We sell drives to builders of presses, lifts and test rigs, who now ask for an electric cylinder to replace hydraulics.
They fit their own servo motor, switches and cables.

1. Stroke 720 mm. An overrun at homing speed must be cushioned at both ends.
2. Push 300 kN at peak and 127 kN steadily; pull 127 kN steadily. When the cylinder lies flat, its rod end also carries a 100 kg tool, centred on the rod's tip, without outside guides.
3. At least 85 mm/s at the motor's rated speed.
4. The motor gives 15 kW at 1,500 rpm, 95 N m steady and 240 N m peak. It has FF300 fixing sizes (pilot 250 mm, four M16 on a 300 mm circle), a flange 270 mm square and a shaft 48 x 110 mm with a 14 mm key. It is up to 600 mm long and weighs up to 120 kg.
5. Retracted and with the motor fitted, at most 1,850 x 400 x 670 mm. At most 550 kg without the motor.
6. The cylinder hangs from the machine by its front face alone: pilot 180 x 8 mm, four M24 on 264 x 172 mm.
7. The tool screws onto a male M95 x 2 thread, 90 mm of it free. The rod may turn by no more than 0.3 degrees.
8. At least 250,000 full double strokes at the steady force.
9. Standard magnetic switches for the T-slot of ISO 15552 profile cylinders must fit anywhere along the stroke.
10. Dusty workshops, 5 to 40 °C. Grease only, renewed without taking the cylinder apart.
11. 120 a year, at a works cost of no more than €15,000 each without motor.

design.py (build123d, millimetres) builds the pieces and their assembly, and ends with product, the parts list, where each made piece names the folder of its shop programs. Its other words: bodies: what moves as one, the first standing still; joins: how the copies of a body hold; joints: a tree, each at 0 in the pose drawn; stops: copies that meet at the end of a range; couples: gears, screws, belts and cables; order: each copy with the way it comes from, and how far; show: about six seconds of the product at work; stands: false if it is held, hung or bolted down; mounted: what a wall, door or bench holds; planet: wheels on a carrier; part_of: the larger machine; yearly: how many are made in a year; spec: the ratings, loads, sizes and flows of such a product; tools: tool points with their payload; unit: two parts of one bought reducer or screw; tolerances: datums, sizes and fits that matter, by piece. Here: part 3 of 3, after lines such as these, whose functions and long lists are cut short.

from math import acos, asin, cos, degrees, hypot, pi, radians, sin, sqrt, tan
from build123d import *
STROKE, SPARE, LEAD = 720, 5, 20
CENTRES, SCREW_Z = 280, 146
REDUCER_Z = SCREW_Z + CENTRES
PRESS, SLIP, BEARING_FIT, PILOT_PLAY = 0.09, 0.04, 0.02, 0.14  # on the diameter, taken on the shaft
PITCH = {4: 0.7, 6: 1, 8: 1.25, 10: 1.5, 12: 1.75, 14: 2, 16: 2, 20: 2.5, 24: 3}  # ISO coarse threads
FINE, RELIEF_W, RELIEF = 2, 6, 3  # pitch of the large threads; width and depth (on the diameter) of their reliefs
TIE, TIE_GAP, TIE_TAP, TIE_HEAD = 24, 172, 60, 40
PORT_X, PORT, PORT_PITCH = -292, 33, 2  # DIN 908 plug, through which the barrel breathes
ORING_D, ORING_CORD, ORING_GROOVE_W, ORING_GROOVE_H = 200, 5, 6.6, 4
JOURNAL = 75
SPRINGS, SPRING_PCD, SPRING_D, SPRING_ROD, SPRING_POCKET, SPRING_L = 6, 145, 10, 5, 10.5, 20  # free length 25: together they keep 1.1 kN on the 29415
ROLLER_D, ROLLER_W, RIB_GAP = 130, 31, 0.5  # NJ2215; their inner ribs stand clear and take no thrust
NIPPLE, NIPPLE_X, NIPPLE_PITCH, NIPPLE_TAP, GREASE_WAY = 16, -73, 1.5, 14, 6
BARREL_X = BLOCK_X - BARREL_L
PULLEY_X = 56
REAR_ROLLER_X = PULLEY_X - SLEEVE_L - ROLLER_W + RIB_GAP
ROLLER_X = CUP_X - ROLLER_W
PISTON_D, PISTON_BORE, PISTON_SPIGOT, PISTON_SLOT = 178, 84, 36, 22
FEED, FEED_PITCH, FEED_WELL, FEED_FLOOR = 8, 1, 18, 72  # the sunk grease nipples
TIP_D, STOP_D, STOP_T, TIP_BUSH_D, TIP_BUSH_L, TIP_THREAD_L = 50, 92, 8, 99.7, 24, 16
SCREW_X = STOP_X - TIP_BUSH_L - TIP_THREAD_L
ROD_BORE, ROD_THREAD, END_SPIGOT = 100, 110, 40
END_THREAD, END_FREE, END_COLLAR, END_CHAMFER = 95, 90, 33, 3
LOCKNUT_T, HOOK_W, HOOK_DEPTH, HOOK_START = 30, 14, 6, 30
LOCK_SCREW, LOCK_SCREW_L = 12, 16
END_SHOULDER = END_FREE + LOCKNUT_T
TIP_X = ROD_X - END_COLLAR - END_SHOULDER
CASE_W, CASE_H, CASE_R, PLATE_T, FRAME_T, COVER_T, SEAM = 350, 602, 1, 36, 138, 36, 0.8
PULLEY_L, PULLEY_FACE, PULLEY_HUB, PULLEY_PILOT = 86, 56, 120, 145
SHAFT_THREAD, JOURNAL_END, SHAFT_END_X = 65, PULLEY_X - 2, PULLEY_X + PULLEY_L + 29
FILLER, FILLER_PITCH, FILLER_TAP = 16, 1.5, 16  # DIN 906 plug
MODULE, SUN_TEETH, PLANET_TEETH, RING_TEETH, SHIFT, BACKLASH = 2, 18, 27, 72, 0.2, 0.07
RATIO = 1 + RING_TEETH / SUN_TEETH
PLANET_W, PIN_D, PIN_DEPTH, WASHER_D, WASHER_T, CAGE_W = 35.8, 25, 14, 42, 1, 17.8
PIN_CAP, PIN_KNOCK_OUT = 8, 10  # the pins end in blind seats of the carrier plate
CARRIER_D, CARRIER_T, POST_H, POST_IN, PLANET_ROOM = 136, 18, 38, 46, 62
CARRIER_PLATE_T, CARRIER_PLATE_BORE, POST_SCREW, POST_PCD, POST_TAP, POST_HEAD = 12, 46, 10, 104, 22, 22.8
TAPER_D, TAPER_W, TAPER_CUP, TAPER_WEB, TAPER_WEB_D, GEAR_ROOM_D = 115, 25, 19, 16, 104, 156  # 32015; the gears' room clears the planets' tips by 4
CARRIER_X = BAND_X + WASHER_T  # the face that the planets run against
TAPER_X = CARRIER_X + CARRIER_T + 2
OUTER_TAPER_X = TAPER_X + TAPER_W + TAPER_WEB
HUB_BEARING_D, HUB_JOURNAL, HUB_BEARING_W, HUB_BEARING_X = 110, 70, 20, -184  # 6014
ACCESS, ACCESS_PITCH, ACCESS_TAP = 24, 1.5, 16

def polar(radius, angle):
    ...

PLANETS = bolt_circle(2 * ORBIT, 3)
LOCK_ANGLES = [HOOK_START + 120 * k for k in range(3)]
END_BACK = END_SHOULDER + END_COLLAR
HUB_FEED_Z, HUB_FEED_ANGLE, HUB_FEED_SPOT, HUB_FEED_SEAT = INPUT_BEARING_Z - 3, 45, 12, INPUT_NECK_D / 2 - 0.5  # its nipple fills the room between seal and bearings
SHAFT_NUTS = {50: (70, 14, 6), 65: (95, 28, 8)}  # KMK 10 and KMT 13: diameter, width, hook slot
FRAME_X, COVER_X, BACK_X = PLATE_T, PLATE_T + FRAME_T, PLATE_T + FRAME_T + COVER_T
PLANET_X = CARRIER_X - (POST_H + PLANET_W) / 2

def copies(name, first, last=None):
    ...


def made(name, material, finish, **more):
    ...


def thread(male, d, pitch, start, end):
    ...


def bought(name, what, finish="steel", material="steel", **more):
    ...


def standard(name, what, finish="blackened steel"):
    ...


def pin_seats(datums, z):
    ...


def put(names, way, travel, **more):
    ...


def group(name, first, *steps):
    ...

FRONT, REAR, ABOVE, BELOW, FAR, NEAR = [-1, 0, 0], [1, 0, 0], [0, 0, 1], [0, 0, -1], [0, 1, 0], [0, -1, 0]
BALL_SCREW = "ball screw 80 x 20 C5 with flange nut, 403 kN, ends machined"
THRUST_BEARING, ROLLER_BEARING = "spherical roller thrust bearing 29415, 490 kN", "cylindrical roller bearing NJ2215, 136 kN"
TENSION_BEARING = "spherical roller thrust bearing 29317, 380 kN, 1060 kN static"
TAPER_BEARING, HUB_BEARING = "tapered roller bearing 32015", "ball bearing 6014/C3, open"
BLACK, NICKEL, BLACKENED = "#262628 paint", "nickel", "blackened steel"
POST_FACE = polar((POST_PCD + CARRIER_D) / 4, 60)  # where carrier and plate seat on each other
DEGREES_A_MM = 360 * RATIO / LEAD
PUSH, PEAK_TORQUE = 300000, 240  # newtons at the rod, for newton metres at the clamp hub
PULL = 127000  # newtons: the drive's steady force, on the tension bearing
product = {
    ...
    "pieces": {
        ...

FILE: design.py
        **made("Rod end", "alloy steel 42CrMo4", BLACKENED,
               threads=[thread(True, END_THREAD, FINE, 0, END_SHOULDER - RELIEF_W), thread(True, ROD_THREAD, FINE, END_BACK + END_SPIGOT, END_BACK + RELIEF_W)]),
        **made("Rod locknut", "alloy steel 42CrMo4", BLACKENED, threads=[thread(False, END_THREAD, FINE, 0, LOCKNUT_T)]),
        **made("Piston", "steel C45", "steel", threads=[thread(True, ROD_THREAD, FINE, -PISTON_SPIGOT, -RELIEF_W)]),
        **made("Guide block", "phosphor bronze", "bronze"),
        **made("Stop plate", "steel C45", "steel"),
        **made("Stop ring", "steel C45", "steel"),
        **made("Tip bush", "phosphor bronze", "bronze"),
        **made("Drive plate", "aluminium 6061-T6", "#29292b anodised"),
        **made("Belt frame", "aluminium 6061-T6", "#29292b anodised"),
        **made("Rear cover", "aluminium 6061-T6", "#29292b anodised"),
        **made("Slide nut", "steel C45", BLACKENED),
        **made("Nut keeper", "steel DC01", "zinc steel"),
        **made("Pulley", "steel C45", BLACKENED),
        **made("Pulley flange", "steel DC01", "zinc steel"),
        **made("Output housing", "cast iron", "#deddc8 paint"),
        **made("Input housing", "steel C45", BLACKENED),
        **made("Ring gear", "alloy steel 42CrMo4", "steel"),
        **made("Planet", "case-hardening steel 16MnCr5", "steel"),
        **made("Sun", "case-hardening steel 16MnCr5", "steel"),
        **made("Carrier", "alloy steel 42CrMo4", "steel", threads=[thread(True, SHAFT_THREAD, FINE, SHAFT_END_X - CARRIER_X, PULLEY_X + PULLEY_L + 3 - CARRIER_X)]),
        **made("Carrier plate", "alloy steel 42CrMo4", "steel"),
        **made("Clamp hub", "alloy steel 42CrMo4", "steel"),
        **made("Motor adapter", "aluminium A356", BLACK, inside="aluminium"),
        **bought("Ball screw", BALL_SCREW, grams=48000,
                 threads=[thread(True, TIP_D, 1.5, 0, TIP_THREAD_L), thread(True, SHAFT_THREAD, FINE, SHAFT_END_X - SCREW_X, PULLEY_X + PULLEY_L + 3 - SCREW_X)]),
        **bought("Ball nut", BALL_SCREW, grams=12000),
        **bought("Thrust shaft washer", THRUST_BEARING, grams=3000),
        **bought("Thrust housing washer", THRUST_BEARING, grams=1700),
        **bought("Roller inner ring", ROLLER_BEARING, grams=500),
        **bought("Roller outer ring", ROLLER_BEARING, grams=1150),
        **bought("Tension shaft washer", TENSION_BEARING, grams=1750),
        **bought("Tension housing washer", TENSION_BEARING, grams=1000),
        **bought("Preload spring", "die spring ISO 10243 10 x 25, extra heavy, 37 N/mm", "yellow paint", "spring steel", grams=5),
        **bought("Jack pad", "hardened rest pad DIN 6321 A 16 x 13", BLACKENED, grams=23),
        **bought("Taper cone", TAPER_BEARING, grams=620),
        **bought("Taper cup", TAPER_BEARING, grams=290),
        **bought("Hub inner ring", HUB_BEARING, grams=320),
        **bought("Hub outer ring", HUB_BEARING, grams=280),
        **bought("Needle cage", "needle roller bearing cage K25x30x18", grams=18),
        **bought("Planet washer", "hardened thrust washer AS2542", grams=7),
        **bought("Planet pin", "hardened and ground dowel pin ISO 8734 25m6 x 60", grams=230),
        **bought("Belt", "toothed belt 1190-14M-50, polyurethane with carbon cord, 13 kN working pull", "black rubber", "TPU", grams=480),
        **bought("Rod seal", "rod seal 140 x 155 x 14, polyurethane", "blue plastic", "TPU", grams=45),
        **bought("Wiper", "wiper seal 140 x 155 x 10, polyurethane in a steel case", "grey plastic", "TPU", grams=70),
        **bought("Shaft seal", "shaft seal DIN 3760 90 x 115 x 12", "black rubber", "rubber NBR", grams=70),
        **bought("Hub seal", "shaft seal DIN 3760 80 x 100 x 10", "black rubber", "rubber NBR", grams=45),
        "O-ring": {"bought": f"ORING {ORING_D}x{ORING_CORD}", "material": "rubber NBR"},
        **bought("Guide band", "PTFE guide tape 25 x 3, cut to length", "brown plastic", "PTFE", grams=45),
        **bought("Magnet", "flexible NdFeB magnet strip 15 x 6, 0.55 T across its width, cut to length", "dark grey plastic", "NdFeB", grams=115),
        **bought("Key", "parallel key DIN 6885 A 20 x 12 x 80", grams=143),
        **bought("Tip nut", "self-locking shaft nut KMK 10, M50 x 1.5", threads=[thread(False, TIP_D, 1.5, 0, SHAFT_NUTS[TIP_D][1])]),
        **bought("Pulley nut", "precision shaft nut KMT 13 with locking pins, M65 x 2, 460 kN", threads=[thread(False, SHAFT_THREAD, FINE, 0, SHAFT_NUTS[SHAFT_THREAD][1])]),
        **bought("Roller circlip", "snap ring SB 130 x 2.5, circlip for a bore", BLACKENED, "spring steel", flexible=True),
        **bought("Bore circlip", "snap ring SB 110 x 2, circlip for a bore", BLACKENED, "spring steel", flexible=True),
        **bought("Shaft circlip", "circlip DIN 471 70 x 2.5", BLACKENED, "spring steel", flexible=True),
        **bought("Flange screw", "socket cap screw M24 x 90, class 12.9", BLACKENED, threads=[thread(True, TIE, PITCH[TIE], -30, -90)]),
        **bought("Tie screw", "socket cap screw M24 x 220, class 12.9", BLACKENED, threads=[thread(True, TIE, PITCH[TIE], -160, -220)]),
        **bought("Port plug", "breather plug M33 x 2 with sintered filter, DIN 908 head", "zinc steel", threads=[thread(True, PORT, PORT_PITCH, 0, -16)]),
        **bought("Access plug", "socket plug DIN 906 M24 x 1.5", BLACKENED, threads=[thread(True, ACCESS, ACCESS_PITCH, 0, -12)]),
        **bought("Bearing nipple", "grease nipple M16 x 1.5", "nickel", threads=[thread(True, NIPPLE, NIPPLE_PITCH, 0, -11)]),
        **bought("Nut nipple", "grease nipple DIN 71412 A M8 x 1", "zinc steel", threads=[thread(True, FEED, FEED_PITCH, 0, -5.5)]),
        **bought("Bush nipple", "grease nipple DIN 71412 A M8 x 1", "zinc steel", threads=[thread(True, FEED, FEED_PITCH, 0, -5.5)]),
        **bought("Rod nipple", "grease nipple DIN 71412 A M8 x 1", "zinc steel", threads=[thread(True, FEED, FEED_PITCH, 0, -5.5)]),
        **bought("Hub nipple", "grease nipple DIN 71412 A M8 x 1", "zinc steel", threads=[thread(True, FEED, FEED_PITCH, 0, -5.5)]),
        **bought("Filler plug", "socket plug DIN 906 M16 x 1.5", BLACKENED, threads=[thread(True, FILLER, FILLER_PITCH, 0, -10)]),
        **bought("Lock screw", "socket set screw M12 x 16 with brass tip", BLACKENED, threads=[thread(True, LOCK_SCREW, PITCH[LOCK_SCREW], 0, -LOCK_SCREW_L)]),
        **standard("Tie washer", "ISO7089 M24"),  # 300 HV
        **standard("Reducer screw", "ISO4762 M16x60"),
        **standard("Case screw", "ISO4762 M14x50"),
        **standard("Nut screw", "ISO4762 M12x130"),
        **standard("Clamp screw", "ISO4762 M12x35"),
        **standard("Adapter screw", "ISO4762 M10x50"),
        **standard("Housing screw", "ISO4762 M8x60"),
        **standard("Retainer screw", "ISO4762 M8x55"),
        **standard("Buffer screw", "ISO4762 M4x20"),
        **standard("Carrier screw", "ISO10642 M10x30"),
        **standard("Pulley flange screw", "ISO7380 M6x12"),
        **standard("Keeper screw", "ISO7380 M6x12"),
        **standard("Jack bolt", "ISO4017 M20x60", "zinc steel"),  # class 8.8
        **standard("Jack nut", "ISO4032 M20", "zinc steel"),
        **standard("Case dowel", "ISO2338 12x30", "steel"),
        **standard("Ring pin", "ISO2338 6x40", "steel"),
    },
    "bodies": {
        "frame": ["Bearing block-1"],
        "input": ["Clamp hub-1", "Clamp screw-1", "Sun-1", "Shaft circlip-1", *copies("Hub inner ring", 2)],
        "carrier": ["Carrier-1", "Carrier plate-1", *copies("Carrier screw", 3), *copies("Planet pin", 3), *copies("Planet washer", 6), *copies("Taper cone", 2),
                    "Cone spacer-1", *copies("Seal sleeve", 2, 3), "Key-2", "Pulley-2", "Pulley nut-2", *copies("Pulley flange", 3, 4), *copies("Pulley flange screw", 13, 24)],
        **{f"planet {k}": [f"Planet-{k}", f"Needle cage-{k}", f"Needle cage-{k + 3}"] for k in (1, 2, 3)},
        "screw": ["Ball screw-1", "Thrust shaft washer-1", "Bearing spacer-1", *copies("Roller inner ring", 2), "Tension sleeve-1", "Tension shaft washer-1", "Seal sleeve-1", "Key-1",
                  "Pulley-1", "Pulley nut-1", *copies("Pulley flange", 2), *copies("Pulley flange screw", 12), "Stop ring-1", "Tip bush-1", "Tip nut-1"],
        "rod": ["Rod-1", "Rod end-1", "Rod nipple-1", "Rod locknut-1", *copies("Lock screw", 3), "Piston-1", "Guide block-1", "Ball nut-1", *copies("Nut screw", 8),
                *copies("Guide band", 4), *copies("Magnet", 2), *copies("Nut nipple", 2), "Stop plate-1"],
    },

    # Fixing screws also get threadlocker, and the plugs and the joint of the reducer's two housings get sealant
    "joins": [
        ["Rod bush-1", "Front flange-1", "press"], ["Wiper-1", "Front flange-1", "press"], ["Shaft seal-1", "Retainer-1", "press"],
        ["Shaft seal-2", "Output housing-1", "press"], ["Hub seal-1", "Input housing-1", "press"],
        ["Ring gear-1", "Output housing-1", "press"], ["Sun-1", "Clamp hub-1", "press"],
        *[[cone, "Carrier-1", "press"] for cone in copies("Taper cone", 2)],
        *[[inner, "Clamp hub-1", "press"] for inner in copies("Hub inner ring", 2)],
        *[[inner, "Ball screw-1", "press"] for inner in ("Thrust shaft washer-1", *copies("Roller inner ring", 2))],
        *[[pin, "Carrier-1", "press"] for pin in copies("Planet pin", 3)],
        *[[dowel, "Belt frame-1", "press"] for dowel in copies("Case dowel", 4)],
        ["Tension shaft washer-1", "Tension sleeve-1", "press"], ["Jack pad-1", "Output housing-1", "press"],
        ["Pulley-1", "Ball screw-1", "press"], ["Pulley-2", "Carrier-1", "press"],
        *[[magnet, "Guide block-1", "glue"] for magnet in copies("Magnet", 2)],
        *[[bar, "Barrel-1", "glue"] for bar in copies("Guide bar", 2)],  # a mandrel in the bore holds both bars true while the polyurethane sets
        ["Rod-1", "Piston-1", "glue"], ["Rod end-1", "Rod-1", "glue"],  # threadlocker in the two M110 threads
    ],
    "joints": [
        {"name": "input", "type": "hinge", "on": "frame", "moves": "input", "at": [HUB_BEARING_X + HUB_BEARING_W, 0, REDUCER_Z], "axis": REAR,
         "range": [-SPARE * DEGREES_A_MM, (STROKE + SPARE) * DEGREES_A_MM]},
        {"name": "carrier", "type": "hinge", "on": "frame", "moves": "carrier", "at": [OUTER_TAPER_X - TAPER_WEB / 2, 0, REDUCER_Z], "axis": REAR},
        *[{"name": f"planet {k}", "type": "hinge", "on": "carrier", "moves": f"planet {k}", "at": [PLANET_X + PLANET_W / 2, y, REDUCER_Z + z], "axis": REAR}
          for k, (y, z) in enumerate(PLANETS, 1)],
        {"name": "screw", "type": "hinge", "on": "frame", "moves": "screw", "at": [(ROLLER_X + REAR_ROLLER_X + ROLLER_W) / 2, 0, SCREW_Z], "axis": REAR},
        {"name": "stroke", "type": "slide", "on": "frame", "moves": "rod", "at": [BARREL_X, 0, SCREW_Z], "axis": FRONT, "range": [-SPARE, STROKE + SPARE]},
    ],
    "stops": [{"joint": "stroke", "at": -SPARE, "between": ["Stop plate-1", "Buffer-2"]},
              {"joint": "stroke", "at": STROKE + SPARE, "between": ["Piston-1", "Buffer-1"]}],
    "couples": [
        {"follows": "carrier", "drive": "input", "ratio": 1 / RATIO, "between": ["Planet-1", "Sun-1"], "planet": True},
        *[{"follows": f"planet {k}", "drive": "input", "ratio": -(1 - 1 / RATIO) * SUN_TEETH / PLANET_TEETH, "between": [f"Planet-{k}", "Sun-1"], "planet": True} for k in (1, 2, 3)],
        {"follows": "screw", "drive": "carrier", "between": ["Pulley-1", "Pulley-2"], "belt": "Belt-1"},
        {"follows": "stroke", "drive": "screw", "ratio": LEAD / 360, "between": ["Ball nut-1", "Ball screw-1"], "unit": True},
    ],
    # The cylinder is sold without motor, switches or cables: it has no supply rail and no drive of its own.
    "tools": [{"on": "Rod end-1", "at": [TIP_X, 0, SCREW_Z], "payload_kg": 100}],
    "order": [
        {"put": ["Bearing block-1"]},
        put(copies("Preload spring", SPRINGS), FRONT, 80),
        put(["Thrust housing washer-1", "Thrust shaft washer-1"], FRONT, 100),
        put("Buffer seat-1", FRONT, 20),
        put("Buffer-2", FRONT, 20),
        put(copies("Buffer screw", 5, 8), FRONT, 40),
        group("screw", ["Ball screw-1", "Ball nut-1"],
              put("Guide block-1", FRONT, 1100),
              put("Piston-1", FRONT, 1000),
              put("Stop plate-1", REAR, 400),
              put(copies("Nut screw", 8), REAR, 520),
              put(copies("Nut nipple", 2), BELOW, 40),
              put([*copies("Guide band", 2), "Magnet-1"], ABOVE, 100),
              put([*copies("Guide band", 3, 4), "Magnet-2"], BELOW, 100),
              put("Stop ring-1", FRONT, 60),
              put("Tip bush-1", FRONT, 60),
              put("Tip nut-1", FRONT, 30)),
        put("@screw", FRONT, 350),
        put("Bearing spacer-1", REAR, 310),
        put(["Roller outer ring-1", "Roller inner ring-1"], REAR, 270),
        put("Tension cup-1", REAR, 240),
        group("tension bearing", "Tension sleeve-1", put(["Tension shaft washer-1", "Tension housing washer-1"], FRONT, 60)),
        put("@tension bearing", REAR, 240),
        group("retainer", "Retainer-1",
              put("Shaft seal-1", FRONT, 70),
              put(["Roller outer ring-2", "Roller inner ring-2"], FRONT, 50),
              put("Roller circlip-1", FRONT, 20)),
        put("@retainer", REAR, 190),
        put(copies("Retainer screw", 6), REAR, 70),
        put("Seal sleeve-1", REAR, 150),
        put("Rod-1", FRONT, 850),
        put("O-ring-2", FRONT, 1200),
        group("barrel", "Barrel-1", put(copies("Guide bar", 2), FRONT, 1060)),
        put("@barrel", FRONT, 1200),
        put("Drive plate-1", REAR, 180),
        put(copies("Tie washer", 4), REAR, 30),
        put(copies("Tie screw", 4), REAR, 260),
        group("flange", "Front flange-1",
              put("Rod seal-1", REAR, 100),
              put("Rod bush-1", REAR, 80),
              put("Wiper-1", FRONT, 30),
              put("Buffer-1", REAR, 20),
              put(copies("Buffer screw", 4), REAR, 40),
              put("Bush nipple-1", FAR, 30),
              put("O-ring-1", REAR, 60)),
        put("@flange", FRONT, 160),
        put(copies("Flange screw", 4), FRONT, 130),
        put("Rod end-1", FRONT, 70),
        put("Rod nipple-1", FAR, 30),
        put("Rod locknut-1", FRONT, 140),
        *[put(f"Lock screw-{k}", [0, *polar(1, angle)], 40) for k, angle in enumerate(LOCK_ANGLES, 1)],
        group("jack", "Jack bolt-1", put("Jack nut-1", BELOW, 50)),
        put("@jack", ABOVE, 40),
        group("reducer", "Output housing-1",
              put("Jack pad-1", BELOW, 30),
              put("Ring gear-1", FRONT, 50),
              put(copies("Ring pin", 4), FRONT, 50),
              group("carrier", "Carrier-1",
                    put(["Taper cup-1", "Taper cone-1"], REAR, 250),
                    put(copies("Planet pin", 3), FRONT, 70),
                    put(copies("Planet washer", 3), FRONT, 70),
                    put(copies("Planet", 3), FRONT, 70),
                    put(copies("Needle cage", 3), FRONT, 70),
                    put(copies("Needle cage", 4, 6), FRONT, 50),
                    put(copies("Planet washer", 4, 6), FRONT, 30),
                    put("Carrier plate-1", FRONT, 30),
                    put(copies("Carrier screw", 3), FRONT, 40)),
              put("@carrier", FRONT, 300),
              put("Cone spacer-1", REAR, 220),
              put(["Taper cup-2", "Taper cone-2"], REAR, 200),
              put("Shaft seal-2", REAR, 170),
              put("Seal sleeve-2", REAR, 180),
              put("Seal sleeve-3", REAR, 150),
              group("input", "Input housing-1",
                    put(["Hub outer ring-1", "Hub inner ring-1"], REAR, 80),
                    put(["Hub outer ring-2", "Hub inner ring-2"], REAR, 60),
                    put("Bore circlip-1", REAR, 40),
                    put("Hub seal-1", FRONT, 20),
                    group("hub", "Clamp hub-1", put("Sun-1", REAR, 50), put("Clamp screw-1", ABOVE, 90)),
                    put("@hub", FRONT, 140),
                    put("Shaft circlip-1", REAR, 80)),
              put("@input", FRONT, 70),
              put(copies("Housing screw", 8), FRONT, 110),
              put("Filler plug-1", NEAR, 40),
              put("Filler plug-2", FAR, 40),
              put("Hub nipple-1", [0, *polar(1, HUB_FEED_ANGLE)], 40)),
        put(copies("Slide nut", 4), REAR, 40),
        put(copies("Nut keeper", 2), REAR, 20),
        put(copies("Keeper screw", 4), REAR, 30),
        put("@reducer", FRONT, 240),
        put(copies("Reducer screw", 4), FRONT, 70),
        put(copies("Key", 2), FAR, 30),
        *[step for k in (1, 2) for step in (
            group(f"pulley {k}", f"Pulley-{k}", put(f"Pulley flange-{2 * k - 1}", FRONT, 20), put(copies("Pulley flange screw", 12 * k - 11, 12 * k - 6), FRONT, 20)),
            put(f"@pulley {k}", REAR, 120))],
        put(copies("Pulley nut", 2), REAR, 40),
        put("Belt-1", REAR, 120),
        put(["Pulley flange-2", "Pulley flange-4"], REAR, 60),
        put(copies("Pulley flange screw", 7, 12) + copies("Pulley flange screw", 19, 24), REAR, 60),
        group("belt frame", "Belt frame-1", put(copies("Case dowel", 2), FRONT, 30), put(copies("Case dowel", 3, 4), REAR, 30)),
        put("@belt frame", REAR, 160),
        put(copies("Case screw", 6), FRONT, 70),
        put("Rear cover-1", REAR, 30),
        put(copies("Case screw", 7, 12), REAR, 70),
        put("Motor adapter-1", FRONT, 60),
        put(copies("Adapter screw", 6), FRONT, 130),
        put("Access plug-1", ABOVE, 30),
        put(["Port plug-1", "Bearing nipple-1"], BELOW, 25),
    ],
    "show": [{"move": {"input": 0.85 * STROKE * DEGREES_A_MM}, "seconds": 2.2},
             {"move": {"input": STROKE * DEGREES_A_MM}, "seconds": 1.4, "steady": True},
             {"move": {"input": 0}, "seconds": 2.4}],
    "tolerances": {
        "Carrier": pin_seats([[*POST_FACE, -POST_H], [(JOURNAL + BEARING_FIT) / 2, 0, TAPER_X - CARRIER_X + TAPER_W / 2]], PIN_DEPTH / 2),
        "Carrier plate": pin_seats([[*POST_FACE, CARRIER_PLATE_T]], CARRIER_PLATE_T - PIN_CAP / 2),
    },
    "stands": False,
    "part_of": "press, lift or test rig, whose builder fits the servo motor",
    "mounted": ["Front flange-1"],
    "spec": {
        "size": [BACK_X - TIP_X, CASE_W, CASE_H],
        "grams": 480000,
        # "rated" is the peak of the 15 kW, 1500 rpm servo that the FF300 face takes; its steady 95 N m pushes with 127 kN
        "work": [{"drive": "input", "by": "motor", "out": "stroke", "travel": STROKE, "newtons": PUSH, "rated": 1000 * PEAK_TORQUE}],
        "loads": [{"on": "Rod end-1", "newtons": newtons, "way": way, "at": [TIP_X, 0, SCREW_Z]} for newtons, way in ((PUSH, REAR), (PULL, FRONT))]
                 + [{"joint": "input", "newton_metres": PEAK_TORQUE}],
    },
}
